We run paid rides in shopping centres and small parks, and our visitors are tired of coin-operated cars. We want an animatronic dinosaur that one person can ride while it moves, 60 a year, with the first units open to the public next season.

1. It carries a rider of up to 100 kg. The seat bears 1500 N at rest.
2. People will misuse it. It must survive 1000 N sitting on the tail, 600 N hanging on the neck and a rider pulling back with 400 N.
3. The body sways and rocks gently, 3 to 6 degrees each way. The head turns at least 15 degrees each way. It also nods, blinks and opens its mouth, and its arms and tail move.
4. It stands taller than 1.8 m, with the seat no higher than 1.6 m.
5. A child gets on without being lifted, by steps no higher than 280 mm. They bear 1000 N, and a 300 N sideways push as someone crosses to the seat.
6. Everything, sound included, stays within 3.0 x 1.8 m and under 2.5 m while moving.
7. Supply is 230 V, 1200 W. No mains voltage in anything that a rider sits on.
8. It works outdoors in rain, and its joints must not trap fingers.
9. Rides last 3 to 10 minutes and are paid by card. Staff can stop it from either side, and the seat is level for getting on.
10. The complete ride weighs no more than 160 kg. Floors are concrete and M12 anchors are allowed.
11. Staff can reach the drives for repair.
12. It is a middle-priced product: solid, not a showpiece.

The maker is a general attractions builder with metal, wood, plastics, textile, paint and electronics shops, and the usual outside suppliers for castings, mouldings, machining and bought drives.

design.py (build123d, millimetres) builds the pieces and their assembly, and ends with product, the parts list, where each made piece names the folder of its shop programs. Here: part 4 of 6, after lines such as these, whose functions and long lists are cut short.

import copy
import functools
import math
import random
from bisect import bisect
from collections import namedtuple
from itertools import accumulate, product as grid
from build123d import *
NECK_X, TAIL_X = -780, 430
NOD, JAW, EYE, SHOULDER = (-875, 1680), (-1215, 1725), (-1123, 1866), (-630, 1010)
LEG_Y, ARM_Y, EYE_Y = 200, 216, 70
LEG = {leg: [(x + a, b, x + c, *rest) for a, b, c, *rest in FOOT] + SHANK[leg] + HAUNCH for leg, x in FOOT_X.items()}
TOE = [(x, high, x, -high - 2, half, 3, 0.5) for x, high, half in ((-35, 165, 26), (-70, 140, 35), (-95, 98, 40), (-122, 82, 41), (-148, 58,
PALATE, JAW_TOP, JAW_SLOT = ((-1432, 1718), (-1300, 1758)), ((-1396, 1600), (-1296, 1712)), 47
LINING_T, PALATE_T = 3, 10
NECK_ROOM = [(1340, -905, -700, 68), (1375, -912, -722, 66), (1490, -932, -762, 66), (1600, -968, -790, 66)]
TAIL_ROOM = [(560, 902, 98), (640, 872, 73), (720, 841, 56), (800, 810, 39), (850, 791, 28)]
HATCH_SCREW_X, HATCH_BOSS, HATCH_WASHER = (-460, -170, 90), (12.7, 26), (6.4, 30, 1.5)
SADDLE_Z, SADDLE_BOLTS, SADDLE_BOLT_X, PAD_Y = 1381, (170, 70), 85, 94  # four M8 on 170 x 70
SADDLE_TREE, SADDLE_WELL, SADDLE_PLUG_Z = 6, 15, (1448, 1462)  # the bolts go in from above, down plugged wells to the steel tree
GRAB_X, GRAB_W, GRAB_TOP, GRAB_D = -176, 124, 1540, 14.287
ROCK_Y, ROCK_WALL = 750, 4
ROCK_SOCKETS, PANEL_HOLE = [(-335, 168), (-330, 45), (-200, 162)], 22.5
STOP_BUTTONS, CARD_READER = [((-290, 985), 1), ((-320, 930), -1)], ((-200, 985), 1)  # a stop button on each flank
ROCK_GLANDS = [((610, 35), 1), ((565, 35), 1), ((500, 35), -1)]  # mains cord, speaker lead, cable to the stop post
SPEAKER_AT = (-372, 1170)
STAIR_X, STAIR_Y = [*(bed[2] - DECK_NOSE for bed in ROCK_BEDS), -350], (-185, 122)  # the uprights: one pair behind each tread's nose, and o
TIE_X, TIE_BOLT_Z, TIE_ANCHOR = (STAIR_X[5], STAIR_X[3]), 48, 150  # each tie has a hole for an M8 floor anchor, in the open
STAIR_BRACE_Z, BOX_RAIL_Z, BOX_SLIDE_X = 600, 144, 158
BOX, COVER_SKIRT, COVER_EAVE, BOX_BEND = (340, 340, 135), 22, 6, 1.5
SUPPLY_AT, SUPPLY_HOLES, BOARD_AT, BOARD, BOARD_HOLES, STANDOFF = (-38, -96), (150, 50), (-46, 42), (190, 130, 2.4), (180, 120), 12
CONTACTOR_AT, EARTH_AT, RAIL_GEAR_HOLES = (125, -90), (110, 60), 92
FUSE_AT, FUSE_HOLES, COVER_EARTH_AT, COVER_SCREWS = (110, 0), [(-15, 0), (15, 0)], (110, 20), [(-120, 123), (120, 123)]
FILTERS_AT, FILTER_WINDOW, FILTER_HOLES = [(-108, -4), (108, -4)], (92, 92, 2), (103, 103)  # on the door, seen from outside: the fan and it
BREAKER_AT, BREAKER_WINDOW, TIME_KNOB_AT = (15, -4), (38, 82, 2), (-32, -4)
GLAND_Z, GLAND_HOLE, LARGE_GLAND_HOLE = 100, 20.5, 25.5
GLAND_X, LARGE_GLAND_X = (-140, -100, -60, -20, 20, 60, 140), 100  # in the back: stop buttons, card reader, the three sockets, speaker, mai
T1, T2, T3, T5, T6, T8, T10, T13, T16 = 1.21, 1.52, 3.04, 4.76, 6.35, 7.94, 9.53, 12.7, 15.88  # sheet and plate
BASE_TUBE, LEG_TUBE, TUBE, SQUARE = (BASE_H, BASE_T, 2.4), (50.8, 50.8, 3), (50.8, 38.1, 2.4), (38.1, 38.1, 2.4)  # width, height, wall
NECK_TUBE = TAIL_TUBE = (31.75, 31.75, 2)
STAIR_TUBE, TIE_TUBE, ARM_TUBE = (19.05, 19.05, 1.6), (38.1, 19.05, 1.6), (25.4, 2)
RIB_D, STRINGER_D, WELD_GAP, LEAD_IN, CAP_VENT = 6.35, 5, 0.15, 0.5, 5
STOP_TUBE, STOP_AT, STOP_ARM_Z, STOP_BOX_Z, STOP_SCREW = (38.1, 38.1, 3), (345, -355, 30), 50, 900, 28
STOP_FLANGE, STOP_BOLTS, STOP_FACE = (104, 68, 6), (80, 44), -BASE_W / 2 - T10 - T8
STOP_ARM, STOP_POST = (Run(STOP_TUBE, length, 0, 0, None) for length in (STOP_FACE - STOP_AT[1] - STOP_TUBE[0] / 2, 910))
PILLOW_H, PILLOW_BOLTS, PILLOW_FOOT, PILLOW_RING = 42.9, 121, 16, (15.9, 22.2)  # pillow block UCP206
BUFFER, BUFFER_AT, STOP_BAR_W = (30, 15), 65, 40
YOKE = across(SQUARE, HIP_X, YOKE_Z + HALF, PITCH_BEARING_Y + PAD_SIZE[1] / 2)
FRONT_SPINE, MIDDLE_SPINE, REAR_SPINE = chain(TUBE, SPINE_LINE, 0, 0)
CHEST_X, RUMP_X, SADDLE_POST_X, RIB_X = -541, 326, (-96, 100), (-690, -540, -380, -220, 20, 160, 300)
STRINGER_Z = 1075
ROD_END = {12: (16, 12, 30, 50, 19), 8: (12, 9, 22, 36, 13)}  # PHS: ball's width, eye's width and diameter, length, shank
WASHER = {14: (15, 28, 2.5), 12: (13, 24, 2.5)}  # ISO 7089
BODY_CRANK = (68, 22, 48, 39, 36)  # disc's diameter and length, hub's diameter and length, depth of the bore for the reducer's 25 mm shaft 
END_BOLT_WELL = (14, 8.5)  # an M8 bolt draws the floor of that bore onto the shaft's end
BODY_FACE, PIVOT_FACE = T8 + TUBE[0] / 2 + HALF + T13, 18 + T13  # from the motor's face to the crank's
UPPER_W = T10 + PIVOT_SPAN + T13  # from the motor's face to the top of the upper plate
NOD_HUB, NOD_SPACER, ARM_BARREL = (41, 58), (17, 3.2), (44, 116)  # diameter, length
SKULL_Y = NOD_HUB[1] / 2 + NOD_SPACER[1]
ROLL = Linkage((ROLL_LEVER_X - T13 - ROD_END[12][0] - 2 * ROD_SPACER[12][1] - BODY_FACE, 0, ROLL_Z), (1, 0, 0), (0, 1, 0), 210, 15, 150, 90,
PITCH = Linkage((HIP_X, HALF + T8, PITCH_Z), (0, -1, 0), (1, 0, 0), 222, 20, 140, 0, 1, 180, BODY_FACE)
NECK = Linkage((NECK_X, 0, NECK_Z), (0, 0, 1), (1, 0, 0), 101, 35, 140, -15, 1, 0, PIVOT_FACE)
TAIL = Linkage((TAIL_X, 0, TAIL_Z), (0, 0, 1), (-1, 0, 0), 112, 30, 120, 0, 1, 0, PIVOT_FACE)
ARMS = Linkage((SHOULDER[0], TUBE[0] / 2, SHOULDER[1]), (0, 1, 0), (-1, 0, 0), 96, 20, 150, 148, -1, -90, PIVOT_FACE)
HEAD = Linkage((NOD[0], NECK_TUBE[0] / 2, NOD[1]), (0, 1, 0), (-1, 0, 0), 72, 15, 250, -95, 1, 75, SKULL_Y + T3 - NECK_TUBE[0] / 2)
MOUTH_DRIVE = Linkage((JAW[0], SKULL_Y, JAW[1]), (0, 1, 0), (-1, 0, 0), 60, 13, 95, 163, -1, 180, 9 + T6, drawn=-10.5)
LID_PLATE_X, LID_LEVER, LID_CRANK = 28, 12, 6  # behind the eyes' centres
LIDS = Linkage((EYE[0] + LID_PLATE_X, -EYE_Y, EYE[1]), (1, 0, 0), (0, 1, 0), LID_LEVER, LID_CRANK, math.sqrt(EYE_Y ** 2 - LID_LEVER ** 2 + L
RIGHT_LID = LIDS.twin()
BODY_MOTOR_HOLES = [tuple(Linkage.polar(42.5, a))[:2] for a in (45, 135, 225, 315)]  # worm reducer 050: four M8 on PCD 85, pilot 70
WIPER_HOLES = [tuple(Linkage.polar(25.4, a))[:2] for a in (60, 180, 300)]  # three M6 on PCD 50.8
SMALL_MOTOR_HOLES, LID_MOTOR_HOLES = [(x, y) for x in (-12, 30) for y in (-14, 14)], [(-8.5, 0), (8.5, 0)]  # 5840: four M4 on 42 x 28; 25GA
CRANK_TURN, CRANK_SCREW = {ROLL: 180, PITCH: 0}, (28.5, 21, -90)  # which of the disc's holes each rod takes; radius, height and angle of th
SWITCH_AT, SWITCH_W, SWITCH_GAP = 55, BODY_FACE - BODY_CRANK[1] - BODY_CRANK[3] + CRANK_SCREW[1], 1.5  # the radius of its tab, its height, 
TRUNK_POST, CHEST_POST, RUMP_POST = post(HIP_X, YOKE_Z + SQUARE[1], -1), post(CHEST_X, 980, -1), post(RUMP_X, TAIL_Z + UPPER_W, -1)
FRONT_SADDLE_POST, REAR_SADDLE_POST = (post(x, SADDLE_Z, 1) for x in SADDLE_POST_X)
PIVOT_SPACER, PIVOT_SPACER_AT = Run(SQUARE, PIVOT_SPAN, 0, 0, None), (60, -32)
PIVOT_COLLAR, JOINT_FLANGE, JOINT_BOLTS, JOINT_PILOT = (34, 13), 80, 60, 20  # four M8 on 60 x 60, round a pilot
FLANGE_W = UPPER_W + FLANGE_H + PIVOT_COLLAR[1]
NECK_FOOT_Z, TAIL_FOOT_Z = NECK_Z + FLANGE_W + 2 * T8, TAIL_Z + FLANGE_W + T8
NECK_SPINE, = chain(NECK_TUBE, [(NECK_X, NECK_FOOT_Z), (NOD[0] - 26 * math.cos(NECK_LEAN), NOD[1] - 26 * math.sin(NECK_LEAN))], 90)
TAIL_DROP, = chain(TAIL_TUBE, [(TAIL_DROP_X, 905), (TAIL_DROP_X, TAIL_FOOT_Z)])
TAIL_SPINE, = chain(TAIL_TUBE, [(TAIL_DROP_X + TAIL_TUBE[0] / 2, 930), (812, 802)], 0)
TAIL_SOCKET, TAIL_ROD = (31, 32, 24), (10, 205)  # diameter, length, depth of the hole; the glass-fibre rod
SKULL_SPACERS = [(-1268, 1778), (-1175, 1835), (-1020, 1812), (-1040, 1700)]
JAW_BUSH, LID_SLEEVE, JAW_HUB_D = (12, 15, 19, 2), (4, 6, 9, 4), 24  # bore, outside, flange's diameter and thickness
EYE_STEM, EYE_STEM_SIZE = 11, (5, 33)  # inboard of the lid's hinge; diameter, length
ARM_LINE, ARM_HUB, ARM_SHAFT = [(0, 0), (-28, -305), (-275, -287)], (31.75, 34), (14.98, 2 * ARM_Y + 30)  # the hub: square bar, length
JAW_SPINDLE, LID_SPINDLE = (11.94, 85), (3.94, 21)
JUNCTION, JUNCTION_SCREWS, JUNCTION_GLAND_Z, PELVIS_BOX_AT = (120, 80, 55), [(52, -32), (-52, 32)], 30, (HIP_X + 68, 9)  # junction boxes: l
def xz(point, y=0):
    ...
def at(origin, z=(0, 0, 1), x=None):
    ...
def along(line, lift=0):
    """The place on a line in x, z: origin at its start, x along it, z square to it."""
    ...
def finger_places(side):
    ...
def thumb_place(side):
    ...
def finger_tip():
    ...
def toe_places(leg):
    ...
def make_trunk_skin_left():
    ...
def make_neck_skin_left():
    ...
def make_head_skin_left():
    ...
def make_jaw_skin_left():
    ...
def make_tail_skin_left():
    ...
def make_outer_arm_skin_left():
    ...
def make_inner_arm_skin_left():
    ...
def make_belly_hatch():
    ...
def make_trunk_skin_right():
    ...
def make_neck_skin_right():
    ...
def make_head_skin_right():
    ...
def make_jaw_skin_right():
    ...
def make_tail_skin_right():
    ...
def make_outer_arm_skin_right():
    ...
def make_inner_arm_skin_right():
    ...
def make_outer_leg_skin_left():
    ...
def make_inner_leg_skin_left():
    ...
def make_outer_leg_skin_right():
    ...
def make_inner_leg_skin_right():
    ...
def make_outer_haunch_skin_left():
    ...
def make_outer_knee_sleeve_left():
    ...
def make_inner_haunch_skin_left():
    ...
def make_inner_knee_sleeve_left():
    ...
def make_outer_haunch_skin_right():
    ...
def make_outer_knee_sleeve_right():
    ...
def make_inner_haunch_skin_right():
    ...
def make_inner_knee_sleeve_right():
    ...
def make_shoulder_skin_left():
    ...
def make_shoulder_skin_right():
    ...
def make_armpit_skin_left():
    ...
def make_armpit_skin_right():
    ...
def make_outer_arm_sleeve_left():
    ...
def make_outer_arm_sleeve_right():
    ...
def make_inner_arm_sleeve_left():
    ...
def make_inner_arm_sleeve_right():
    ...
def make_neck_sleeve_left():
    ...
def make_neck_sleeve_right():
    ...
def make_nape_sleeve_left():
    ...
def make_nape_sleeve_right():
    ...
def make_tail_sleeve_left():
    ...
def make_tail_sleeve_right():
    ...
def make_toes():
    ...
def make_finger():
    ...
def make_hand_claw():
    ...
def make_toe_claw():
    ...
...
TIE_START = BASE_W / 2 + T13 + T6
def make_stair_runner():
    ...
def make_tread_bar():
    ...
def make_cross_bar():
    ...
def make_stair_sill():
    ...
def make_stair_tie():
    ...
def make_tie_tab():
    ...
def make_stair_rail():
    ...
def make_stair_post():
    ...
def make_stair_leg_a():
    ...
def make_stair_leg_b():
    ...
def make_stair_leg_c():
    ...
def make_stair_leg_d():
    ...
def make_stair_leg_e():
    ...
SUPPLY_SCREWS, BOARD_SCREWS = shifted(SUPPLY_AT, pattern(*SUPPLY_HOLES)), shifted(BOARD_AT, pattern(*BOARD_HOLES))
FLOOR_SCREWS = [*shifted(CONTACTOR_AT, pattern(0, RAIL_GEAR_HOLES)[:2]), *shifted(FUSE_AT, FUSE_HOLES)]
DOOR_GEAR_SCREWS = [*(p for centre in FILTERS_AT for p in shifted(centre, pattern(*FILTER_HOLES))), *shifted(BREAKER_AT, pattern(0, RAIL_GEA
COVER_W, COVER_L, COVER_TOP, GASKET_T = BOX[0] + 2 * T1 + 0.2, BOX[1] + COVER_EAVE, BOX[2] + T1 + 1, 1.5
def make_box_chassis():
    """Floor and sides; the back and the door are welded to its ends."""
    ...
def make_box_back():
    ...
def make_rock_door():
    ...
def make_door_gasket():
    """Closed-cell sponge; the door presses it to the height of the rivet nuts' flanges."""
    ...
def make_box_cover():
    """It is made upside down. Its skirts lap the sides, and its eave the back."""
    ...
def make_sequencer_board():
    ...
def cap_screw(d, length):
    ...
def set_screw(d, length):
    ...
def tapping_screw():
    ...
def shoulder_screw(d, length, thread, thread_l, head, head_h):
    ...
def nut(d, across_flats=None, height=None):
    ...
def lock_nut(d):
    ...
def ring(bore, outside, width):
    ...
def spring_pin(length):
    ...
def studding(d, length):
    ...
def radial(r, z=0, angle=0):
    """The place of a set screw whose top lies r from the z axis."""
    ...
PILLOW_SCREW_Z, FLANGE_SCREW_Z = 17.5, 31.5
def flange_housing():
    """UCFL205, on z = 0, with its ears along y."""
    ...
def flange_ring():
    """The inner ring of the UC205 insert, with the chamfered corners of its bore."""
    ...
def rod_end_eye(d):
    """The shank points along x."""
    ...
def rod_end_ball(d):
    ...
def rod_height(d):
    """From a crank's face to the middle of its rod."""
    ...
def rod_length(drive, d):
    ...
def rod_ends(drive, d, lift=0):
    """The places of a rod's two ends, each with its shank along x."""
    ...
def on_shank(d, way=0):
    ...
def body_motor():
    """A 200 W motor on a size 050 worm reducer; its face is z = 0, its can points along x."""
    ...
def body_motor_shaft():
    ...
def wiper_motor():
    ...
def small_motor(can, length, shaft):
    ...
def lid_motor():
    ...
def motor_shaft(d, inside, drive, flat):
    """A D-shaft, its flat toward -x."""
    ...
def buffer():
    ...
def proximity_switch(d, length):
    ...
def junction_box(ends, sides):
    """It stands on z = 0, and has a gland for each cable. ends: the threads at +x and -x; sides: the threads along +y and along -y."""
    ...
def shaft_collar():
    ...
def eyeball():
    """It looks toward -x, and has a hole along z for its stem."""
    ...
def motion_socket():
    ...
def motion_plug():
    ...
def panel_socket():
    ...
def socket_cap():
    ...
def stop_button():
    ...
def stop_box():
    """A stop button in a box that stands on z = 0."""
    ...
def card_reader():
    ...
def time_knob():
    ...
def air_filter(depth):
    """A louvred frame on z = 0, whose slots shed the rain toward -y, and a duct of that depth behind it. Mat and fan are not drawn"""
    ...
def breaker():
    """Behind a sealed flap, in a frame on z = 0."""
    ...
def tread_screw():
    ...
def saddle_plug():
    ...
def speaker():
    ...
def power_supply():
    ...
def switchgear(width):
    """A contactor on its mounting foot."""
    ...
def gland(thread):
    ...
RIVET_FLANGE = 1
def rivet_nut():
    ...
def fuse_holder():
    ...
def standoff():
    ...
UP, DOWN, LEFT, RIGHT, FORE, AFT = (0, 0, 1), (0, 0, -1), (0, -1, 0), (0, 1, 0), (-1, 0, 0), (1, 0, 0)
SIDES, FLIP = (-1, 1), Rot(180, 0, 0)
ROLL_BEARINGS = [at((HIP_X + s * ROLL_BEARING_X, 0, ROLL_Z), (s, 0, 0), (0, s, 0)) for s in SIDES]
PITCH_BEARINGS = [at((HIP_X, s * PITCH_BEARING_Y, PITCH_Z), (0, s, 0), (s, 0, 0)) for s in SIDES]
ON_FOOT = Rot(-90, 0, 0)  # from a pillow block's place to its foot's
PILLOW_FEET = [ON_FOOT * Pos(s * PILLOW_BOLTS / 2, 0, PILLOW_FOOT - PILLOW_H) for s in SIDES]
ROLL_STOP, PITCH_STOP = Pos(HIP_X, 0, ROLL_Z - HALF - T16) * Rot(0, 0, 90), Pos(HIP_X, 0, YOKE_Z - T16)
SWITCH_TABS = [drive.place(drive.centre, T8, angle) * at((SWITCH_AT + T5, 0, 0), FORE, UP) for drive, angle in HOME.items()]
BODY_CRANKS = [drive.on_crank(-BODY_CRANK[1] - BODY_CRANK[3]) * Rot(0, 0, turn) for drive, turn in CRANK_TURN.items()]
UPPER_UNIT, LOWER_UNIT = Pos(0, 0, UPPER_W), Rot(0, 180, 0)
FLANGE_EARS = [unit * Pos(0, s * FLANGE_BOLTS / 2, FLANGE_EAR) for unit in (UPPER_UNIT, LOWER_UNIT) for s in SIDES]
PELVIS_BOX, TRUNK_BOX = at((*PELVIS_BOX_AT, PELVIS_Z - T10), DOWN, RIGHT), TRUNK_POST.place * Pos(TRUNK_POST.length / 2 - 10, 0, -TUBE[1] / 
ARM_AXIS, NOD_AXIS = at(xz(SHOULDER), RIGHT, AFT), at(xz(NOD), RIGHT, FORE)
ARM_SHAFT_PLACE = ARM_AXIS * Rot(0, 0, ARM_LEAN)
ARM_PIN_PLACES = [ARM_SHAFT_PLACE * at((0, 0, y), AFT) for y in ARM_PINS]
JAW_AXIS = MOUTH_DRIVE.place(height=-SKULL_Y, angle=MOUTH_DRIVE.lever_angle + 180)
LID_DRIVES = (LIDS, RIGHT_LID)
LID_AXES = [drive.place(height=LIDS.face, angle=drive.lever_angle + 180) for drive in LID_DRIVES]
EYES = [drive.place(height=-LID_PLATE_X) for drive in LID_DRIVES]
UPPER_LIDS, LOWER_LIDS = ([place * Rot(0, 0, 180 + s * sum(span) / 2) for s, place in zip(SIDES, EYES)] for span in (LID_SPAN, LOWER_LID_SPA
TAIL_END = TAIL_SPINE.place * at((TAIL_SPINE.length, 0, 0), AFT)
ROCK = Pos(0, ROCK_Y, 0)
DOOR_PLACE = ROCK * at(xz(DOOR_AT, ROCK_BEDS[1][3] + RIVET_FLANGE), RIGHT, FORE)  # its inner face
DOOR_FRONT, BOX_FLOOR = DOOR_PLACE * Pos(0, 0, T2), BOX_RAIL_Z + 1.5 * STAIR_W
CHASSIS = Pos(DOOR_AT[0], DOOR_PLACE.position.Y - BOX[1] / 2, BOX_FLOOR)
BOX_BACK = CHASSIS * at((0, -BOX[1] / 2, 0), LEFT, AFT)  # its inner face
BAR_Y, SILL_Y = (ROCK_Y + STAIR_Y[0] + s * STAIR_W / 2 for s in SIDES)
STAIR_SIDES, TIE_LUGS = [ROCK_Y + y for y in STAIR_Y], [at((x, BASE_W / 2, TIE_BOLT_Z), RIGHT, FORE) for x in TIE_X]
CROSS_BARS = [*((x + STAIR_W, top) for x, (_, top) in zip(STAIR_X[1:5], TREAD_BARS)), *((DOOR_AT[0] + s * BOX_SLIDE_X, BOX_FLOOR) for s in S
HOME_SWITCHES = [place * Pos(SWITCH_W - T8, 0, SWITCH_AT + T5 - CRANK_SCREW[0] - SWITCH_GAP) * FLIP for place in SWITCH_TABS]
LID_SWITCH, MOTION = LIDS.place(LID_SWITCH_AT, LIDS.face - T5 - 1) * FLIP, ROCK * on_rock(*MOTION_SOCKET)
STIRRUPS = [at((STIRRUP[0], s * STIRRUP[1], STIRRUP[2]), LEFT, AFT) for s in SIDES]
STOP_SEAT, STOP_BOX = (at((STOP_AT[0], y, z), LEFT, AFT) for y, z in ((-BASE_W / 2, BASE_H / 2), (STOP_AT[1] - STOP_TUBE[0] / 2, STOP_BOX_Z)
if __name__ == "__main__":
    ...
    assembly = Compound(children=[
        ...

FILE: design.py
        *[place * foot * ring(*WASHER[14]) for place in ROLL_BEARINGS for foot in PILLOW_FEET],  # Washer M14
        *[place * foot * Pos(0, 0, WASHER[14][2]) * cap_screw(14, 35) for place in ROLL_BEARINGS for foot in PILLOW_FEET],  # Cap screw M14x35
        # body drives
        ROLL.on_motor() * body_motor(),  # Roll motor
        BODY_CRANKS[0] * Pos(0, 0, BODY_CRANK[1] + BODY_CRANK[3] - BODY_FACE) * body_motor_shaft(),  # Roll motor shaft
        *[ROLL.on_motor(p, T8) * cap_screw(8, 20) for p in BODY_MOTOR_HOLES],  # Cap screw M8x20
        *[place * make_body_crank() for place in BODY_CRANKS],  # Body crank
        *[place * Pos(0, 0, BODY_CRANK[1] + BODY_CRANK[3] - END_BOLT_WELL[1]) * cap_screw(8, 30) for place in BODY_CRANKS],  # Cap screw M8x30
        *[place * radial(*CRANK_SCREW) * set_screw(8, 16) for place in BODY_CRANKS],  # Set screw M8x16
        *[place * Pos(SWITCH_W - T8, 0, T5) * nut(12, 18, 6) for place in SWITCH_TABS],  # Switch nut
        *[place * proximity_switch(12, 50) for place in HOME_SWITCHES],  # Home switch
        *[place * Pos(SWITCH_W - T8, 0, -6) * nut(12, 18, 6) for place in SWITCH_TABS],  # Switch nut
        rod_ends(ROLL, 12)[0] * Pos(0, 0, -rod_height(12)) * make_large_rod_spacer(),  # Large rod spacer
        rod_ends(ROLL, 12)[1] * FLIP * Pos(0, 0, -rod_height(12)) * make_large_rod_spacer(),  # Large rod spacer
        rod_ends(ROLL, 12)[0] * on_shank(12, rod_length(ROLL, 12) - 18) * studding(12, rod_length(ROLL, 12)),  # Roll rod
        *[place * on_shank(12) * nut(12) for place in rod_ends(ROLL, 12)],  # Nut M12
        rod_ends(ROLL, 12)[0] * rod_end_eye(12),  # Rod end M12
        rod_ends(ROLL, 12)[0] * rod_end_ball(12),  # Rod end ball M12
        rod_ends(ROLL, 12)[1] * rod_end_eye(12),  # Rod end M12
        rod_ends(ROLL, 12)[1] * rod_end_ball(12),  # Rod end ball M12
        rod_ends(ROLL, 12)[0] * Pos(0, 0, ROD_END[12][0] / 2) * cap_screw(12, 35),  # Cap screw M12x35
        rod_ends(ROLL, 12)[1] * FLIP * Pos(0, 0, ROD_END[12][0] / 2) * cap_screw(12, 35),  # Cap screw M12x35
        # trunk frame
        MIDDLE_SPINE.place * make_middle_spine(),  # Middle spine
        FRONT_SPINE.place * make_front_spine(),  # Front spine
        REAR_SPINE.place * make_rear_spine(),  # Rear spine
        TRUNK_POST.place * make_trunk_post(),  # Trunk post
        TRUNK_BOX * Pos(0, 0, -T3) * make_box_strip(),  # Box strip
        YOKE.place * make_yoke(),  # Yoke
        *[place * ON_FOOT * Pos(0, 0, -PILLOW_H - T16) * make_bearing_pad() for place in PITCH_BEARINGS],  # Bearing pad
        PITCH_STOP * make_stop_bar(),  # Stop bar
        PITCH.place(height=PITCH.face - T13) * make_pitch_lug(),  # Pitch lug
        CHEST_POST.place * make_chest_post(),  # Chest post
        NECK.place(height=UPPER_W - T13) * make_neck_upper_plate(),  # Neck upper plate
        NECK.place(PIVOT_SPACER_AT, T10) * Rot(0, -90, 0) * make_pivot_spacer(),  # Pivot spacer
        NECK.place() * make_neck_lower_plate(),  # Neck lower plate
        ARMS.place() * make_arm_motor_plate(),  # Arm motor plate
        ARMS.place(height=-TUBE[0] - T5) * make_arm_lug(),  # Arm lug
        ARM_AXIS * Pos(0, 0, -ARM_BARREL[1] / 2) * make_arm_barrel(),  # Arm barrel
        RUMP_POST.place * make_rump_post(),  # Rump post
        TAIL.place(height=UPPER_W - T13) * make_tail_upper_plate(),  # Tail upper plate
        TAIL.place(PIVOT_SPACER_AT, T10) * Rot(0, -90, 0) * make_pivot_spacer(),  # Pivot spacer
        TAIL.place() * make_tail_lower_plate(),  # Tail lower plate
        FRONT_SADDLE_POST.place * make_front_saddle_post(),  # Front saddle post
        REAR_SADDLE_POST.place * make_rear_saddle_post(),  # Rear saddle post
        Pos(0, 0, SADDLE_Z) * make_saddle_plate(),  # Saddle plate
        at((GRAB_X, 0, SADDLE_Z + T8), AFT, RIGHT) * make_grab_loop(),  # Grab loop
        *[PITCH_STOP * Pos(s * BUFFER_AT, 0, 0) * buffer() for s in SIDES],  # Buffer
        TRUNK_BOX * junction_box((), [(20, 16, 16, 16), (16, 16, 16, 16)]),  # Junction box
        *[TRUNK_BOX * Pos(*p, 3) * cap_screw(4, 8) for p in JUNCTION_SCREWS],  # Cap screw M4x8
        ARMS.on_motor() * wiper_motor(),  # Arm motor
        ARMS.on_crank(-ARMS.face) * motor_shaft(12, 20, ARMS, 1),  # Arm motor shaft
        *[ARMS.on_motor(p, T5) * cap_screw(6, 16) for p in WIPER_HOLES],  # Cap screw M6x16
        NECK.place() * UPPER_UNIT * flange_housing(),  # Flange unit
        NECK.place() * UPPER_UNIT * Rot(0, 0, 180) * flange_ring(),  # Flange unit ring
        NECK.place() * LOWER_UNIT * flange_housing(),  # Flange unit
        NECK.place() * LOWER_UNIT * flange_ring(),  # Flange unit ring
        *[NECK.place() * ear * ring(*WASHER[12]) for ear in FLANGE_EARS],  # Washer M12
        *[NECK.place() * ear * Pos(0, 0, WASHER[12][2]) * cap_screw(12, 25) for ear in FLANGE_EARS],  # Cap screw M12x25
        NECK.place(height=NECK.face - T13, angle=NECK.lever_angle) * make_neck_lever(),  # Neck lever
        NECK.place(height=PIVOT_FOOT, angle=NECK.lever_angle) * make_pivot_shaft(),  # Pivot shaft
        NECK.place(height=FLANGE_W) * make_shaft_flange(),  # Shaft flange
        NECK.place(height=NECK.face - T13 / 2, angle=NECK.lever_angle) * at((0, 0, 0), RIGHT) * spring_pin(40),  # Spring pin 6x40
        *[NECK.place() * unit * radial(PIVOT_SHAFT[0][0] / 2 + 6, FLANGE_SCREW_Z, a) * set_screw(6, 6) for unit, a in ((UPPER_UNIT, 180), (LOWER_UNIT, 0))],  # Set screw M6x6
        NECK.on_motor() * wiper_motor(),  # Neck motor
        NECK.on_crank(-NECK.face) * motor_shaft(12, 20, NECK, 1),  # Neck motor shaft
        *[NECK.on_motor(p, T10) * cap_screw(6, 20) for p in WIPER_HOLES],  # Cap screw M6x20
        NECK.on_crank(-T13) * make_neck_crank(),  # Neck crank
        NECK.on_crank(-T13 / 2) * radial(5 + 10, 0, 180) * set_screw(6, 10),  # Set screw M6x10
        rod_ends(NECK, 8)[0] * Pos(0, 0, -rod_height(8)) * make_small_rod_spacer(),  # Small rod spacer
        rod_ends(NECK, 8)[1] * Pos(0, 0, -rod_height(8)) * make_small_rod_spacer(),  # Small rod spacer
        rod_ends(NECK, 8)[0] * on_shank(8, rod_length(NECK, 8) - 12) * studding(8, rod_length(NECK, 8)),  # Neck rod
        *[place * on_shank(8) * nut(8) for place in rod_ends(NECK, 8)],  # Nut M8
        rod_ends(NECK, 8)[0] * rod_end_eye(8),  # Rod end M8
        rod_ends(NECK, 8)[0] * rod_end_ball(8),  # Rod end ball M8
        rod_ends(NECK, 8)[1] * rod_end_eye(8),  # Rod end M8
        rod_ends(NECK, 8)[1] * rod_end_ball(8),  # Rod end ball M8
        rod_ends(NECK, 8)[0] * Pos(0, 0, ROD_END[8][0] / 2) * cap_screw(8, 25),  # Cap screw M8x25
        rod_ends(NECK, 8)[1] * Pos(0, 0, ROD_END[8][0] / 2) * cap_screw(8, 25),  # Cap screw M8x25
        TAIL.place() * UPPER_UNIT * flange_housing(),  # Flange unit
        TAIL.place() * UPPER_UNIT * Rot(0, 0, 180) * flange_ring(),  # Flange unit ring
        TAIL.place() * LOWER_UNIT * flange_housing(),  # Flange unit
        TAIL.place() * LOWER_UNIT * flange_ring(),  # Flange unit ring
        *[TAIL.place() * ear * ring(*WASHER[12]) for ear in FLANGE_EARS],  # Washer M12

        *[TAIL.place() * ear * Pos(0, 0, WASHER[12][2]) * cap_screw(12, 25) for ear in FLANGE_EARS],  # Cap screw M12x25
        TAIL.place(height=TAIL.face - T13, angle=TAIL.lever_angle) * make_tail_lever(),  # Tail lever
        TAIL.place(height=PIVOT_FOOT, angle=TAIL.lever_angle) * make_pivot_shaft(),  # Pivot shaft
        TAIL.place(height=FLANGE_W) * make_shaft_flange(),  # Shaft flange
        TAIL.place(height=TAIL.face - T13 / 2, angle=TAIL.lever_angle) * at((0, 0, 0), RIGHT) * spring_pin(40),  # Spring pin 6x40
        *[TAIL.place() * unit * radial(PIVOT_SHAFT[0][0] / 2 + 6, FLANGE_SCREW_Z, a) * set_screw(6, 6) for unit, a in ((UPPER_UNIT, 180), (LOWER_UNIT, 0))],  # Set screw M6x6
        TAIL.on_motor() * wiper_motor(),  # Tail motor
        TAIL.on_crank(-TAIL.face) * motor_shaft(12, 20, TAIL, 1),  # Tail motor shaft
        *[TAIL.on_motor(p, T10) * cap_screw(6, 20) for p in WIPER_HOLES],  # Cap screw M6x20
        TAIL.on_crank(-T13) * make_tail_crank(),  # Tail crank
        TAIL.on_crank(-T13 / 2) * radial(5 + 10, 0, 180) * set_screw(6, 10),  # Set screw M6x10
        rod_ends(TAIL, 8)[0] * Pos(0, 0, -rod_height(8)) * make_small_rod_spacer(),  # Small rod spacer
        rod_ends(TAIL, 8)[1] * Pos(0, 0, -rod_height(8)) * make_small_rod_spacer(),  # Small rod spacer
        rod_ends(TAIL, 8)[0] * on_shank(8, rod_length(TAIL, 8) - 12) * studding(8, rod_length(TAIL, 8)),  # Tail rod
        *[place * on_shank(8) * nut(8) for place in rod_ends(TAIL, 8)],  # Nut M8
        rod_ends(TAIL, 8)[0] * rod_end_eye(8),  # Rod end M8
        rod_ends(TAIL, 8)[0] * rod_end_ball(8),  # Rod end ball M8
        rod_ends(TAIL, 8)[1] * rod_end_eye(8),  # Rod end M8
        rod_ends(TAIL, 8)[1] * rod_end_ball(8),  # Rod end ball M8
        rod_ends(TAIL, 8)[0] * Pos(0, 0, ROD_END[8][0] / 2) * cap_screw(8, 25),  # Cap screw M8x25
        rod_ends(TAIL, 8)[1] * Pos(0, 0, ROD_END[8][0] / 2) * cap_screw(8, 25),  # Cap screw M8x25
        ARM_AXIS * Pos(0, 0, ARM_BARREL[1] / 2 - 11) * ring(22, 35, 11),  # Bearing 6202 outer
        ARM_AXIS * Pos(0, 0, ARM_BARREL[1] / 2 - 11) * ring(15, 21.4, 11),  # Bearing 6202 inner
        ARM_AXIS * Pos(0, 0, 11 - ARM_BARREL[1] / 2) * make_arm_sleeve(),  # Arm sleeve
        ARM_AXIS * Pos(0, 0, -ARM_BARREL[1] / 2) * ring(22, 35, 11),  # Bearing 6202 outer
        ARM_AXIS * Pos(0, 0, -ARM_BARREL[1] / 2) * ring(15, 21.4, 11),  # Bearing 6202 inner
        ARM_SHAFT_PLACE * Pos(0, 0, -ARM_SHAFT[1] / 2) * make_arm_shaft(),  # Arm shaft
        *[ARM_AXIS * Pos(0, 0, z) * make_arm_shim() for z in (ARM_BARREL[1] / 2, -ARM_BARREL[1] / 2 - ARM_GAP)],  # Arm shim
        ARM_AXIS * Pos(0, 0, -ARM_BARREL[1] / 2 - ARM_GAP - 12) * Rot(0, 0, 180) * shaft_collar(),  # Shaft collar
        ARM_AXIS * radial(7.5 + 6, -ARM_BARREL[1] / 2 - ARM_GAP - 6, 180) * set_screw(6, 6),  # Set screw M6x6
        ARMS.place(height=ARMS.face + ARM_PIN_L - T13, angle=ARMS.lever_angle) * make_arm_lever(),  # Arm lever
        ARM_PIN_PLACES[1] * spring_pin(32),  # Spring pin 6x32
        ARMS.on_crank(-T13) * make_arm_crank(),  # Arm crank
        ARMS.on_crank(-T13 / 2) * radial(5 + 10, 0, 180) * set_screw(6, 10),  # Set screw M6x10
        ARMS.place(ARMS.throw, ARMS.face) * make_arm_pin_spacer(),  # Arm pin spacer
        rod_ends(ARMS, 8, ARM_PIN_L)[1] * Pos(0, 0, -rod_height(8)) * make_small_rod_spacer(),  # Small rod spacer
        rod_ends(ARMS, 8, ARM_PIN_L)[0] * on_shank(8, rod_length(ARMS, 8) - 12) * studding(8, rod_length(ARMS, 8)),  # Arm rod
        *[place * on_shank(8) * nut(8) for place in rod_ends(ARMS, 8, ARM_PIN_L)],  # Nut M8
        rod_ends(ARMS, 8, ARM_PIN_L)[0] * rod_end_eye(8),  # Rod end M8
        rod_ends(ARMS, 8, ARM_PIN_L)[0] * rod_end_ball(8),  # Rod end ball M8
        rod_ends(ARMS, 8, ARM_PIN_L)[1] * rod_end_eye(8),  # Rod end M8
        rod_ends(ARMS, 8, ARM_PIN_L)[1] * rod_end_ball(8),  # Rod end ball M8
        rod_ends(ARMS, 8, ARM_PIN_L)[0] * Pos(0, 0, ROD_END[8][0] / 2) * cap_screw(8, 45),  # Cap screw M8x45
        rod_ends(ARMS, 8, ARM_PIN_L)[1] * Pos(0, 0, ROD_END[8][0] / 2) * cap_screw(8, 25),  # Cap screw M8x25
        *[place * foot * ring(*WASHER[14]) for place in PITCH_BEARINGS for foot in PILLOW_FEET],  # Washer M14
        *[place * foot * Pos(0, 0, WASHER[14][2]) * cap_screw(14, 35) for place in PITCH_BEARINGS for foot in PILLOW_FEET],  # Cap screw M14x35
        rod_ends(PITCH, 12)[0] * Pos(0, 0, -rod_height(12)) * make_large_rod_spacer(),  # Large rod spacer
        rod_ends(PITCH, 12)[1] * Pos(0, 0, -rod_height(12)) * make_large_rod_spacer(),  # Large rod spacer
        rod_ends(PITCH, 12)[0] * on_shank(12, rod_length(PITCH, 12) - 18) * studding(12, rod_length(PITCH, 12)),  # Pitch rod
        *[place * on_shank(12) * nut(12) for place in rod_ends(PITCH, 12)],  # Nut M12
        rod_ends(PITCH, 12)[0] * rod_end_eye(12),  # Rod end M12
        rod_ends(PITCH, 12)[0] * rod_end_ball(12),  # Rod end ball M12
        rod_ends(PITCH, 12)[1] * rod_end_eye(12),  # Rod end M12
        rod_ends(PITCH, 12)[1] * rod_end_ball(12),  # Rod end ball M12
        rod_ends(PITCH, 12)[0] * Pos(0, 0, ROD_END[12][0] / 2) * cap_screw(12, 35),  # Cap screw M12x35
        rod_ends(PITCH, 12)[1] * Pos(0, 0, ROD_END[12][0] / 2) * cap_screw(12, 35),  # Cap screw M12x35
        # neck
        Pos(NECK_X, 0, NECK_FOOT_Z - T8) * make_neck_foot(),  # Neck foot
        NECK_SPINE.place * make_neck_spine(),  # Neck spine
        HEAD.place() * make_nod_motor_plate(),  # Nod motor plate
        *[HEAD.place(height=w, angle=HEAD.angle(on_neck(1))) * make_nod_lug() for w in (0, -NECK_TUBE[0] - T3)],  # Nod lug
        NOD_AXIS * Pos(0, 0, -NOD_HUB[1] / 2) * make_nod_hub(),  # Nod hub
        *[neck_spoke_place(k, s) * make_neck_spoke() for k in (1, 2, 3) for s in SIDES],  # Neck spoke
        Pos(sum(NECK_ROOM[1][1:3]) / 2, 0, NECK_ROOM[1][0]) * make_neck_hoop_a(),  # Neck hoop A
        Pos(sum(NECK_ROOM[2][1:3]) / 2, 0, NECK_ROOM[2][0]) * make_neck_hoop_b(),  # Neck hoop B
        Pos(sum(NECK_ROOM[3][1:3]) / 2, 0, NECK_ROOM[3][0]) * make_neck_hoop_c(),  # Neck hoop C
        *[along(NECK_STRINGER) * at((-8, s * (NECK_ROOM[1][3] + 0.5 + STRINGER_D / 2), 0), AFT) * make_neck_stringer() for s in SIDES],  # Neck stringer
        HEAD.on_motor() * small_motor(36, 62, 10),  # Nod motor
        HEAD.on_crank(-HEAD.face) * motor_shaft(10, 15, HEAD, 1),  # Nod motor shaft
        *[HEAD.on_motor(p, T3) * cap_screw(4, 8) for p in SMALL_MOTOR_HOLES],  # Cap screw M4x8
        HEAD.on_crank(-T10) * make_nod_crank(),  # Nod crank
        HEAD.on_crank(-T10 / 2) * radial(4 + 8, 0, 180) * set_screw(5, 8),  # Set screw M5x8
        NOD_AXIS * Pos(0, 0, NOD_HUB[1] / 2 - 10) * ring(19, 32, 10),  # Bearing 6201 outer
        NOD_AXIS * Pos(0, 0, NOD_HUB[1] / 2 - 10) * ring(12, 18.4, 10),  # Bearing 6201 inner
        NOD_AXIS * Pos(0, 0, 10 - NOD_HUB[1] / 2) * make_nod_sleeve(),  # Nod sleeve
        NOD_AXIS * Pos(0, 0, -NOD_HUB[1] / 2) * ring(19, 32, 10),  # Bearing 6201 outer
        NOD_AXIS * Pos(0, 0, -NOD_HUB[1] / 2) * ring(12, 18.4, 10),  # Bearing 6201 inner
        *[Pos(NECK_X + x, y, NECK_FOOT_Z) * cap_screw(8, 16) for x, y in pattern(JOINT_BOLTS, JOINT_BOLTS)],  # Cap screw M8x16
        *[NOD_AXIS * Pos(0, 0, z) * make_nod_spacer() for z in (NOD_HUB[1] / 2, -SKULL_Y)],  # Nod spacer
        # head
        NOD_AXIS * Pos(0, 0, SKULL_Y) * make_skull_plate_right(),  # Skull plate right
        *[at(xz(p, -SKULL_Y), RIGHT) * make_skull_spacer() for p in SKULL_SPACERS],  # Skull spacer
        HEAD.place(HEAD.pin, HEAD.face - T3 - 2 * SKULL_Y) * make_nod_pin_boss(),  # Nod pin boss
        NOD_AXIS * Pos(0, 0, -SKULL_Y - T3) * make_skull_plate_left(),  # Skull plate left
        at((0, 0, 0), LEFT, AFT) * make_crest_rod(),  # Crest rod
        LIDS.place() * make_lid_plate(),  # Lid plate
        *[place * Pos(EYE_STEM, 0, LID_PLATE_X + T3 - EYE_STEM_SIZE[1]) * make_eye_stem() for place in EYES],  # Eye stem
        *[at(xz(JAW, s * (SKULL_Y + T3 + JAW_BUSH[3])), (0, -s, 0)) * make_jaw_bush() for s in SIDES],  # Jaw bush
        *[drive.place(height=T3 + LID_SLEEVE[3]) * FLIP * make_lid_sleeve() for drive in LID_DRIVES],  # Lid sleeve
        MOUTH_DRIVE.on_motor() * small_motor(31, 50, 8),  # Jaw motor
        MOUTH_DRIVE.on_crank(-MOUTH_DRIVE.face) * motor_shaft(8, 15, MOUTH_DRIVE, 1),  # Jaw motor shaft
        *[MOUTH_DRIVE.on_motor(p, T3) * cap_screw(4, 8) for p in SMALL_MOTOR_HOLES],  # Cap screw M4x8
        LIDS.on_motor() * lid_motor(),  # Lid motor
        LIDS.on_crank(-LIDS.face) * motor_shaft(4, 10, LIDS, 0.5),  # Lid motor shaft
        *[LIDS.on_motor(p, T3) * cap_screw(3, 6) for p in LID_MOTOR_HOLES],  # Cap screw M3x6
        LID_SWITCH * proximity_switch(5, 25),  # Lid switch
        *[LIDS.place(LID_SWITCH_AT, z) * nut(5, 8, 2.7) for z in (-2.7, T3)],  # Lid switch nut
        JAW_AXIS * Pos(0, 0, -JAW_HUB_L / 2) * make_jaw_hub(),  # Jaw hub
        at(xz(JAW, T3 / 2), LEFT, AFT) * make_jaw_bone(),  # Jaw bone
        JAW_AXIS * Pos(0, 0, JAW_SPINDLE_Y) * make_jaw_spindle(),  # Jaw spindle
        JAW_AXIS * radial(JAW_SPINDLE[0] / 2 - FLAT_DEPTH["jaw"] + 8, 10 - JAW_HUB_L / 2) * set_screw(6, 8),  # Set screw M6x8
        MOUTH_DRIVE.place(height=MOUTH_DRIVE.face - T10, angle=MOUTH_DRIVE.lever_angle) * make_jaw_lever(),  # Jaw lever
        JAW_AXIS * radial(JAW_SPINDLE[0] / 2 - FLAT_DEPTH["jaw"] + 8, SKULL_Y + MOUTH_DRIVE.face - T10 / 2) * set_screw(6, 8),  # Set screw M6x8
        MOUTH_DRIVE.on_crank(-T6) * make_jaw_crank(),  # Jaw crank
        MOUTH_DRIVE.on_crank(-T6 / 2) * radial(3 + 6, 0, 180) * set_screw(4, 6),  # Set screw M4x6
        MOUTH_DRIVE.on_rod(0.5) * make_jaw_link(),  # Jaw link
        *[MOUTH_DRIVE.on_rod(4, way) * shoulder_screw(6, 4, 5, 6, 10, 4.5) for way in (0, MOUTH_DRIVE.rod)],  # Shoulder screw 6x4
        *[place * eyeball() for place in EYES],  # Eyeball
        *[place * make_lower_eyelid() for place in LOWER_LIDS],  # Lower eyelid
        *[place * make_eyelid() for place in UPPER_LIDS],  # Eyelid
        *[place * Pos(0, 0, -LID_SPINDLE[1]) * make_lid_spindle() for place in LID_AXES],  # Lid spindle
        *[drive.place(height=drive.face - T5, angle=drive.lever_angle) * make_lid_lever() for drive in LID_DRIVES],  # Lid lever
        *[place * radial(1.5 + 4, -T5 / 2) * set_screw(3, 4) for place in LID_AXES],  # Set screw M3x4
        LIDS.on_crank(-T5) * make_lid_crank(),  # Lid crank
        LIDS.on_crank(-T5 / 2) * radial(1.5 + 4, 0, 180) * set_screw(3, 4),  # Set screw M3x4
        RIGHT_LID.on_rod(0, LIDS.rod) * make_lid_spacer(),  # Lid spacer
        *[drive.on_rod(0.25 + 2 * k) * make_lid_link() for k, drive in enumerate(LID_DRIVES)],  # Lid link
        LIDS.on_rod(2, LIDS.rod) * shoulder_screw(4, 2, 3, 4, 7, 3),  # Shoulder screw 4x2
        *[RIGHT_LID.on_rod(4, way) * shoulder_screw(4, 4, 3, 4, 7, 3) for way in (0, LIDS.rod)],  # Shoulder screw 4x4
        NOD_AXIS * Pos(0, 0, -SKULL_Y - T3) * FLIP * shoulder_screw(12, 70, 10, 16, 18, 9),  # Nod axle
        NOD_AXIS * Pos(0, 0, SKULL_Y + T3) * lock_nut(10),  # Lock nut M10
        rod_ends(HEAD, 8)[0] * Pos(0, 0, -rod_height(8)) * make_small_rod_spacer(),  # Small rod spacer
        rod_ends(HEAD, 8)[1] * Pos(0, 0, -rod_height(8)) * make_small_rod_spacer(),  # Small rod spacer
        rod_ends(HEAD, 8)[0] * on_shank(8, rod_length(HEAD, 8) - 12) * studding(8, rod_length(HEAD, 8)),  # Nod rod
        *[place * on_shank(8) * nut(8) for place in rod_ends(HEAD, 8)],  # Nut M8
        rod_ends(HEAD, 8)[0] * rod_end_eye(8),  # Rod end M8
        rod_ends(HEAD, 8)[0] * rod_end_ball(8),  # Rod end ball M8
        rod_ends(HEAD, 8)[1] * rod_end_eye(8),  # Rod end M8
        rod_ends(HEAD, 8)[1] * rod_end_ball(8),  # Rod end ball M8
        rod_ends(HEAD, 8)[0] * Pos(0, 0, ROD_END[8][0] / 2) * cap_screw(8, 25),  # Cap screw M8x25
        rod_ends(HEAD, 8)[1] * Pos(0, 0, ROD_END[8][0] / 2) * cap_screw(8, 30),  # Cap screw M8x30
        # tail
        Pos(TAIL_X, 0, TAIL_FOOT_Z) * make_tail_foot(),  # Tail foot
        TAIL_DROP.place * make_tail_drop(),  # Tail drop
        TAIL_SPINE.place * make_tail_spine(),  # Tail spine
        TAIL_END * make_tail_socket(),  # Tail socket
        *[at((TAIL_ROOM[1][0], s * TAIL_TUBE[0] / 2, TAIL_ROOM[1][1]), (0, s, 0)) * make_tail_spoke_a() for s in SIDES],  # Tail spoke A
        *[at((TAIL_ROOM[2][0], s * TAIL_TUBE[0] / 2, TAIL_ROOM[2][1]), (0, s, 0)) * make_tail_spoke_b() for s in SIDES],  # Tail spoke B
        *[at((TAIL_ROOM[3][0], s * TAIL_TUBE[0] / 2, TAIL_ROOM[3][1]), (0, s, 0)) * make_tail_spoke_c() for s in SIDES],  # Tail spoke C
        at(xz(TAIL_ROOM[1]), AFT, RIGHT) * make_tail_hoop_a(),  # Tail hoop A
        at(xz(TAIL_ROOM[2]), AFT, RIGHT) * make_tail_hoop_b(),  # Tail hoop B
        at(xz(TAIL_ROOM[3]), AFT, RIGHT) * make_tail_hoop_c(),  # Tail hoop C
        at(TAIL_STRINGER[0], TAIL_STRINGER[1] - TAIL_STRINGER[0], RIGHT) * Pos(0, 0, -8) * make_tail_stringer(),  # Tail stringer
        TAIL_END * Pos(0, 0, TAIL_SOCKET[1] - TAIL_SOCKET[2]) * rod(*TAIL_ROD),  # Tail whip
        *[Pos(TAIL_X + x, y, TAIL_FOOT_Z + T16) * cap_screw(8, 25) for x, y in pattern(JOINT_BOLTS, JOINT_BOLTS)],  # Cap screw M8x25
        # rib cage
        at((RIB_X[0], 0, 0), FORE, LEFT) * make_rib_a(),  # Rib A
        at((RIB_X[1], 0, 0), FORE, LEFT) * make_rib_b(),  # Rib B
        at((RIB_X[2], 0, 0), FORE, LEFT) * make_rib_c(),  # Rib C
        at((RIB_X[3], 0, 0), FORE, LEFT) * make_rib_d(),  # Rib D
        at((RIB_X[4], 0, 0), FORE, LEFT) * make_rib_e(),  # Rib E
        at((RIB_X[5], 0, 0), FORE, LEFT) * make_rib_f(),  # Rib F
        at((RIB_X[6], 0, 0), FORE, LEFT) * make_rib_g(),  # Rib G
        at((0, 0, 0), LEFT, AFT) * make_keel_rod(),  # Keel rod
        *[Pos(p) * Pos(0, 0, HATCH_BOSS[1]) * FLIP * make_hatch_boss() for p in hatch_seats()],  # Hatch boss
        at((RIB_X[0], 0, 0), AFT, RIGHT) * make_rib_a(),  # Rib A
        at((RIB_X[1], 0, 0), AFT, RIGHT) * make_rib_b(),  # Rib B
        at((RIB_X[2], 0, 0), AFT, RIGHT) * make_rib_c(),  # Rib C
        at((RIB_X[3], 0, 0), AFT, RIGHT) * make_rib_d(),  # Rib D
        at((RIB_X[4], 0, 0), AFT, RIGHT) * make_rib_e(),  # Rib E
        at((RIB_X[5], 0, 0), AFT, RIGHT) * make_rib_f(),  # Rib F
        at((RIB_X[6], 0, 0), AFT, RIGHT) * make_rib_g(),  # Rib G
        *[at((0, 0, STRINGER_Z), (0, 0, s), AFT) * make_flank_stringer() for s in SIDES],  # Flank stringer
        # skin
        make_trunk_skin_left(),  # Trunk skin left
        make_trunk_skin_right(),  # Trunk skin right
        make_belly_hatch(),  # Belly hatch
        *[Pos(p) * FLIP * ring(*HATCH_WASHER) for p in hatch_seats()],  # Hatch washer
        *[Pos(p) * FLIP * Pos(0, 0, HATCH_WASHER[2]) * cap_screw(6, 10) for p in hatch_seats()],  # Cap screw M6x10
        make_tail_skin_left(),  # Tail skin left
        make_tail_skin_right(),  # Tail skin right
        make_neck_skin_left(),  # Neck skin left
        make_neck_skin_right(),  # Neck skin right
        make_jaw_skin_left(),  # Jaw skin left
        make_jaw_skin_right(),  # Jaw skin right
        along(JAW_TOP) * Pos(3, 0, 0) * make_tongue(),  # Tongue
        make_head_skin_left(),  # Head skin left
        at((-1336, 2 - JAW_SLOT, 1690), LEFT, AFT) * make_cheek_lining(),  # Cheek lining
        along(PALATE, -PALATE_T) * make_palate(),  # Palate
        make_head_skin_right(),  # Head skin right
        at((-1336, JAW_SLOT, 1690), LEFT, AFT) * make_cheek_lining(),  # Cheek lining
        make_inner_leg_skin_left(),  # Inner leg skin left
        make_outer_leg_skin_left(),  # Outer leg skin left
        make_inner_leg_skin_right(),  # Inner leg skin right
        make_outer_leg_skin_right(),  # Outer leg skin right
        make_inner_haunch_skin_left(),  # Inner haunch skin left
        make_outer_haunch_skin_left(),  # Outer haunch skin left
        make_inner_haunch_skin_right(),  # Inner haunch skin right
        make_outer_haunch_skin_right(),  # Outer haunch skin right
        *[toe_places(leg)[1] * make_toes() for leg in LEG],  # Toes
        *[place * Pos(TOE[-1][0], 0, 0) * make_toe_claw() for leg in LEG for place in toe_places(leg)],  # Toe claw
        ARM_SHAFT_PLACE * Pos(0, 0, -ARM_Y - ARM_HUB[1] / 2) * make_arm_hub(),  # Arm hub
        Pos(*xz(SHOULDER, -ARM_Y)) * make_arm_bone(),  # Arm bone
        make_inner_arm_skin_left(),  # Inner arm skin left
        ARM_PIN_PLACES[0] * spring_pin(32),  # Spring pin 6x32
        make_outer_arm_skin_left(),  # Outer arm skin left
        ARM_SHAFT_PLACE * Pos(0, 0, ARM_Y - ARM_HUB[1] / 2) * make_arm_hub(),  # Arm hub
        Pos(*xz(SHOULDER, ARM_Y)) * make_arm_bone(),  # Arm bone
        make_inner_arm_skin_right(),  # Inner arm skin right
        ARM_PIN_PLACES[2] * spring_pin(32),  # Spring pin 6x32
        make_outer_arm_skin_right(),  # Outer arm skin right
        *[place * make_finger() for s in SIDES for place in finger_places(s)],  # Finger
        *[place * finger_tip() * make_hand_claw() for s in SIDES for place in finger_places(s)],  # Hand claw
        *[thumb_place(s) * make_hand_claw() for s in SIDES],  # Hand claw
        make_armpit_skin_left(),  # Armpit skin left
        make_shoulder_skin_left(),  # Shoulder skin left
        make_armpit_skin_right(),  # Armpit skin right
        make_shoulder_skin_right(),  # Shoulder skin right
        # sleeves
        make_neck_sleeve_left(),  # Neck sleeve left
        make_neck_sleeve_right(),  # Neck sleeve right
        make_nape_sleeve_left(),  # Nape sleeve left
        make_nape_sleeve_right(),  # Nape sleeve right
        make_tail_sleeve_left(),  # Tail sleeve left
        make_tail_sleeve_right(),  # Tail sleeve right
        make_inner_knee_sleeve_left(),  # Inner knee sleeve left
        make_outer_knee_sleeve_left(),  # Outer knee sleeve left
        make_inner_knee_sleeve_right(),  # Inner knee sleeve right
        make_outer_knee_sleeve_right(),  # Outer knee sleeve right
        make_inner_arm_sleeve_left(),  # Inner arm sleeve left
        make_outer_arm_sleeve_left(),  # Outer arm sleeve left
        make_inner_arm_sleeve_right(),  # Inner arm sleeve right
        make_outer_arm_sleeve_right(),  # Outer arm sleeve right
        # tack
        make_saddle_seat(),  # Saddle seat
        make_saddle_flap_left(),  # Saddle flap left
        make_saddle_flap_right(),  # Saddle flap right
        make_saddle_pad_left(),  # Saddle pad left
        make_saddle_pad_right(),  # Saddle pad right
        make_billet_left(),  # Billet left
        make_billet_right(),  # Billet right
        *[place * make_strap_ring() for place in SADDLE_RINGS + GIRTH_RINGS + POMMEL_RINGS],  # Saddle ring
        make_stirrup_leather_left(),  # Stirrup leather left
        make_stirrup_leather_right(),  # Stirrup leather right
        *[place * make_stirrup() for place in STIRRUPS],  # Stirrup
        *[place * make_stirrup_tread() for place in STIRRUPS],  # Stirrup tread
        *[Pos(*p, SADDLE_Z + T8 + SADDLE_TREE) * cap_screw(8, 16) for p in SADDLE_HOLES],  # Saddle bolt
        *[Pos(x, y, SADDLE_PLUG_Z[x > SADDLE_BOLT_X]) * saddle_plug() for x, y in SADDLE_HOLES],  # Saddle plug
        make_girth(),  # Girth
        make_crupper(),  # Crupper
        # rock stair
        *[Pos(STAIR_START, y, STAIR_W / 2) * make_stair_runner() for y in STAIR_SIDES],  # Stair runner
        *[at((STAIR_X[0], y, STAIR_W), FORE, UP) * make_stair_leg_a() for y in STAIR_SIDES],  # Stair leg A
        *[at((STAIR_X[1], y, STAIR_W), FORE, UP) * make_stair_leg_b() for y in STAIR_SIDES],  # Stair leg B
        *[at((STAIR_X[2], y, STAIR_W), FORE, UP) * make_stair_leg_c() for y in STAIR_SIDES],  # Stair leg C
        *[at((STAIR_X[3], y, STAIR_W), FORE, UP) * make_stair_leg_d() for y in STAIR_SIDES],  # Stair leg D
        *[at((STAIR_X[5], y, STAIR_W), FORE, UP) * make_stair_leg_e() for y in STAIR_SIDES],  # Stair leg E
        *[Pos(STAIR_X[5] + STAIR_W / 2, y, z) * make_stair_rail() for y in STAIR_SIDES for z in (BOX_RAIL_Z, STAIR_RAIL_TOP - STAIR_W / 2)],  # Stair rail
        *[at((STAIR_X[4], y, STAIR_RAIL_TOP), FORE, UP) * make_stair_post() for y in STAIR_SIDES],  # Stair post
        *[at((x, SILL_Y, z), UP, RIGHT) * make_stair_sill() for x, z in ((TIE_X[0], STAIR_W / 2), (TIE_X[1], STAIR_W / 2), (STAIR_X[5], STAIR_BRACE_Z))],  # Stair sill
        *[at((x, BAR_Y, top - STAIR_W / 2), UP, RIGHT) * make_tread_bar() for x, top in TREAD_BARS],  # Tread bar
        *[at((x, BAR_Y, top - STAIR_W / 2), UP, RIGHT) * make_cross_bar() for x, top in CROSS_BARS],  # Cross bar
        *[at((x, TIE_START, TIE_TUBE[1] / 2), UP, RIGHT) * make_stair_tie() for x in TIE_X],  # Stair tie
        *[place * Pos(0, -TIE_BOLT_Z, T13) * make_tie_tab() for place in TIE_LUGS],  # Tie tab
        *[place * Pos(0, 0, T13 + T6) * cap_screw(10, 16) for place in TIE_LUGS],  # Cap screw M10x16
        ROCK * Pos(0, 0, TREAD_BARS[0][1]) * make_tread_deck_a(),  # Tread deck A
        ROCK * Pos(0, 0, TREAD_BARS[1][1]) * make_tread_deck_b(),  # Tread deck B
        ROCK * Pos(0, 0, TREAD_BARS[2][1]) * make_tread_deck_c(),  # Tread deck C
        ROCK * Pos(0, 0, TREAD_BARS[3][1]) * make_tread_deck_d(),  # Tread deck D
        ROCK * Pos(0, 0, TREAD_BARS[4][1]) * make_tread_deck_e(),  # Tread deck E
        ROCK * make_rock(),  # Rock
        *[ROCK * Pos(p) * tread_screw() for p in TREAD_SCREWS],  # Tread screw
        *[ROCK * on_rock(p, -1) * panel_socket() for p in ROCK_SOCKETS[:2]],  # Panel socket
        ROCK * on_rock(ROCK_SOCKETS[2], -1) * panel_socket(),  # Capped socket
        *[ROCK * on_rock(*fitting) * stop_button() for fitting in STOP_BUTTONS],  # Stop button
        ROCK * on_rock(*CARD_READER) * card_reader(),  # Card reader
        *[ROCK * on_rock(p, s, ROCK_WALL) * FLIP * nut(22, 28, 6) for p, s in ROCK_FITTINGS],  # Panel nut
        *[ROCK * on_rock(p, s) * gland(20) for p, s in ROCK_GLANDS],  # Gland
        *[ROCK * on_rock(p, s, ROCK_WALL) * FLIP * nut(20, 26, 5) for p, s in ROCK_GLANDS],  # Gland nut
        ROCK * on_rock(ROCK_SOCKETS[2], -1) * Rot(0, 0, 180) * socket_cap(),  # Socket cap
        MOTION * motion_socket(),  # Motion socket
        MOTION * motion_plug(),  # Motion plug
        *[ROCK * on_rock(*p, -3) * cap_screw(3, 10) for p in MOTION_SCREWS],  # Cap screw M3x10
        *[ROCK * on_rock(*p, ROCK_WALL) * FLIP * nut(3) for p in MOTION_SCREWS],  # Nut M3
        *[ROCK * on_rock(*p) * rivet_nut() for p in DOOR_NUTS],  # Rivet nut
        # control box
        CHASSIS * make_box_chassis(),  # Box chassis
        BOX_BACK * make_box_back(),  # Box back

        DOOR_PLACE * make_rock_door(),  # Rock door
        DOOR_PLACE * Pos(0, 0, -GASKET_T) * make_door_gasket(),  # Door gasket
        *[BOX_BACK * Pos(x, GLAND_Z, T1) * gland(20) for x in GLAND_X],  # Gland
        *[BOX_BACK * Pos(x, GLAND_Z) * FLIP * nut(20, 26, 5) for x in GLAND_X],  # Gland nut
        BOX_BACK * Pos(LARGE_GLAND_X, GLAND_Z, T1) * gland(25),  # Large gland
        BOX_BACK * Pos(LARGE_GLAND_X, GLAND_Z) * FLIP * nut(25, 32, 5),  # Large gland nut
        CHASSIS * Pos(*SUPPLY_AT, T1) * power_supply(),  # Power supply
        CHASSIS * Pos(*CONTACTOR_AT, T1) * switchgear(45),  # Contactor
        CHASSIS * Pos(*FUSE_AT, T1) * fuse_holder(),  # Coil fuse
        *[CHASSIS * Pos(*p) * FLIP * cap_screw(4, 6) for p in SUPPLY_SCREWS + FLOOR_SCREWS],  # Cap screw M4x6
        DOOR_FRONT * Pos(*FILTERS_AT[0]) * air_filter(45),  # Filter fan
        DOOR_FRONT * Pos(*FILTERS_AT[1]) * air_filter(12),  # Exit filter
        DOOR_FRONT * Pos(*BREAKER_AT) * breaker(),  # Breaker
        *[DOOR_PLACE * Pos(*p) * FLIP * cap_screw(4, 6) for p in DOOR_GEAR_SCREWS],  # Cap screw M4x6
        DOOR_FRONT * Pos(*TIME_KNOB_AT) * time_knob(),  # Time knob
        DOOR_PLACE * Pos(*TIME_KNOB_AT) * FLIP * nut(22, 28, 6),  # Panel nut
        CHASSIS * Pos(*EARTH_AT) * FLIP * cap_screw(5, 12),  # Earth stud
        CHASSIS * Pos(*EARTH_AT, T1) * nut(5),  # Nut M5
        *[CHASSIS * Pos(*p, T1) * standoff() for p in BOARD_SCREWS],  # Standoff
        *[CHASSIS * Pos(*p) * FLIP * cap_screw(3, 6) for p in BOARD_SCREWS],  # Cap screw M3x6
        CHASSIS * Pos(*BOARD_AT, T1 + STANDOFF) * make_sequencer_board(),  # Sequencer board
        *[CHASSIS * Pos(*p, T1 + STANDOFF + BOARD[2]) * cap_screw(3, 6) for p in BOARD_SCREWS],  # Cap screw M3x6
        CHASSIS * Pos(0, -COVER_EAVE / 2, COVER_TOP) * Rot(0, 180, 0) * make_box_cover(),  # Box cover
        CHASSIS * Pos(*COVER_EARTH_AT, COVER_TOP) * cap_screw(5, 12),  # Earth stud
        CHASSIS * Pos(*COVER_EARTH_AT, COVER_TOP - T1) * FLIP * nut(5),  # Nut M5
        *[CHASSIS * at((s * COVER_W / 2, *p), (s, 0, 0)) * tapping_screw() for s in SIDES for p in COVER_SCREWS],  # Tapping screw
        *[ROCK * on_rock(*p, -RIVET_FLANGE - T2) * cap_screw(5, 12) for p in DOOR_NUTS],  # Cap screw M5x12
        Pos(*SPEAKER_AT) * speaker(),  # Speaker
        # stop post
        STOP_SEAT * make_stop_seat(),  # Stop seat
        STOP_SEAT * Pos(0, 0, T10) * make_stop_flange(),  # Stop flange
        at((STOP_AT[0], STOP_FACE, STOP_ARM_Z), UP, LEFT) * make_stop_arm(),  # Stop arm
        at(STOP_AT, FORE, UP) * make_stop_post(),  # Stop post
        Pos(*STOP_AT) * Pos(0, 0, STOP_POST.length) * make_stop_post_cap(),  # Stop post cap
        *[STOP_SEAT * Pos(*p, T10 + T8) * cap_screw(8, 16) for p in pattern(*STOP_BOLTS)],  # Cap screw M8x16
        STOP_BOX * stop_box(),  # Stop box
        *[STOP_BOX * Pos(0, s * STOP_SCREW, 3) * cap_screw(4, 8) for s in SIDES],  # Cap screw M4x8
    ])

    # ============================================================ the product
    def copies(text):
        """'Yoke, Buffer-1..4, Washer M8-2' as a list of copies; a bare name is its first copy."""
        names = []
        for item in text.split(", "):
            name, _, numbers = item.partition("-")
            first, _, last = (numbers or "1").partition("..")
            names += [f"{name}-{k}" for k in range(int(first), int(last or first) + 1)]
        return names

    def made(material, finish, names):
        return {name: {"folder": name.lower().replace(" ", "_"), "material": material, "finish": finish} for name in names.split(", ")}
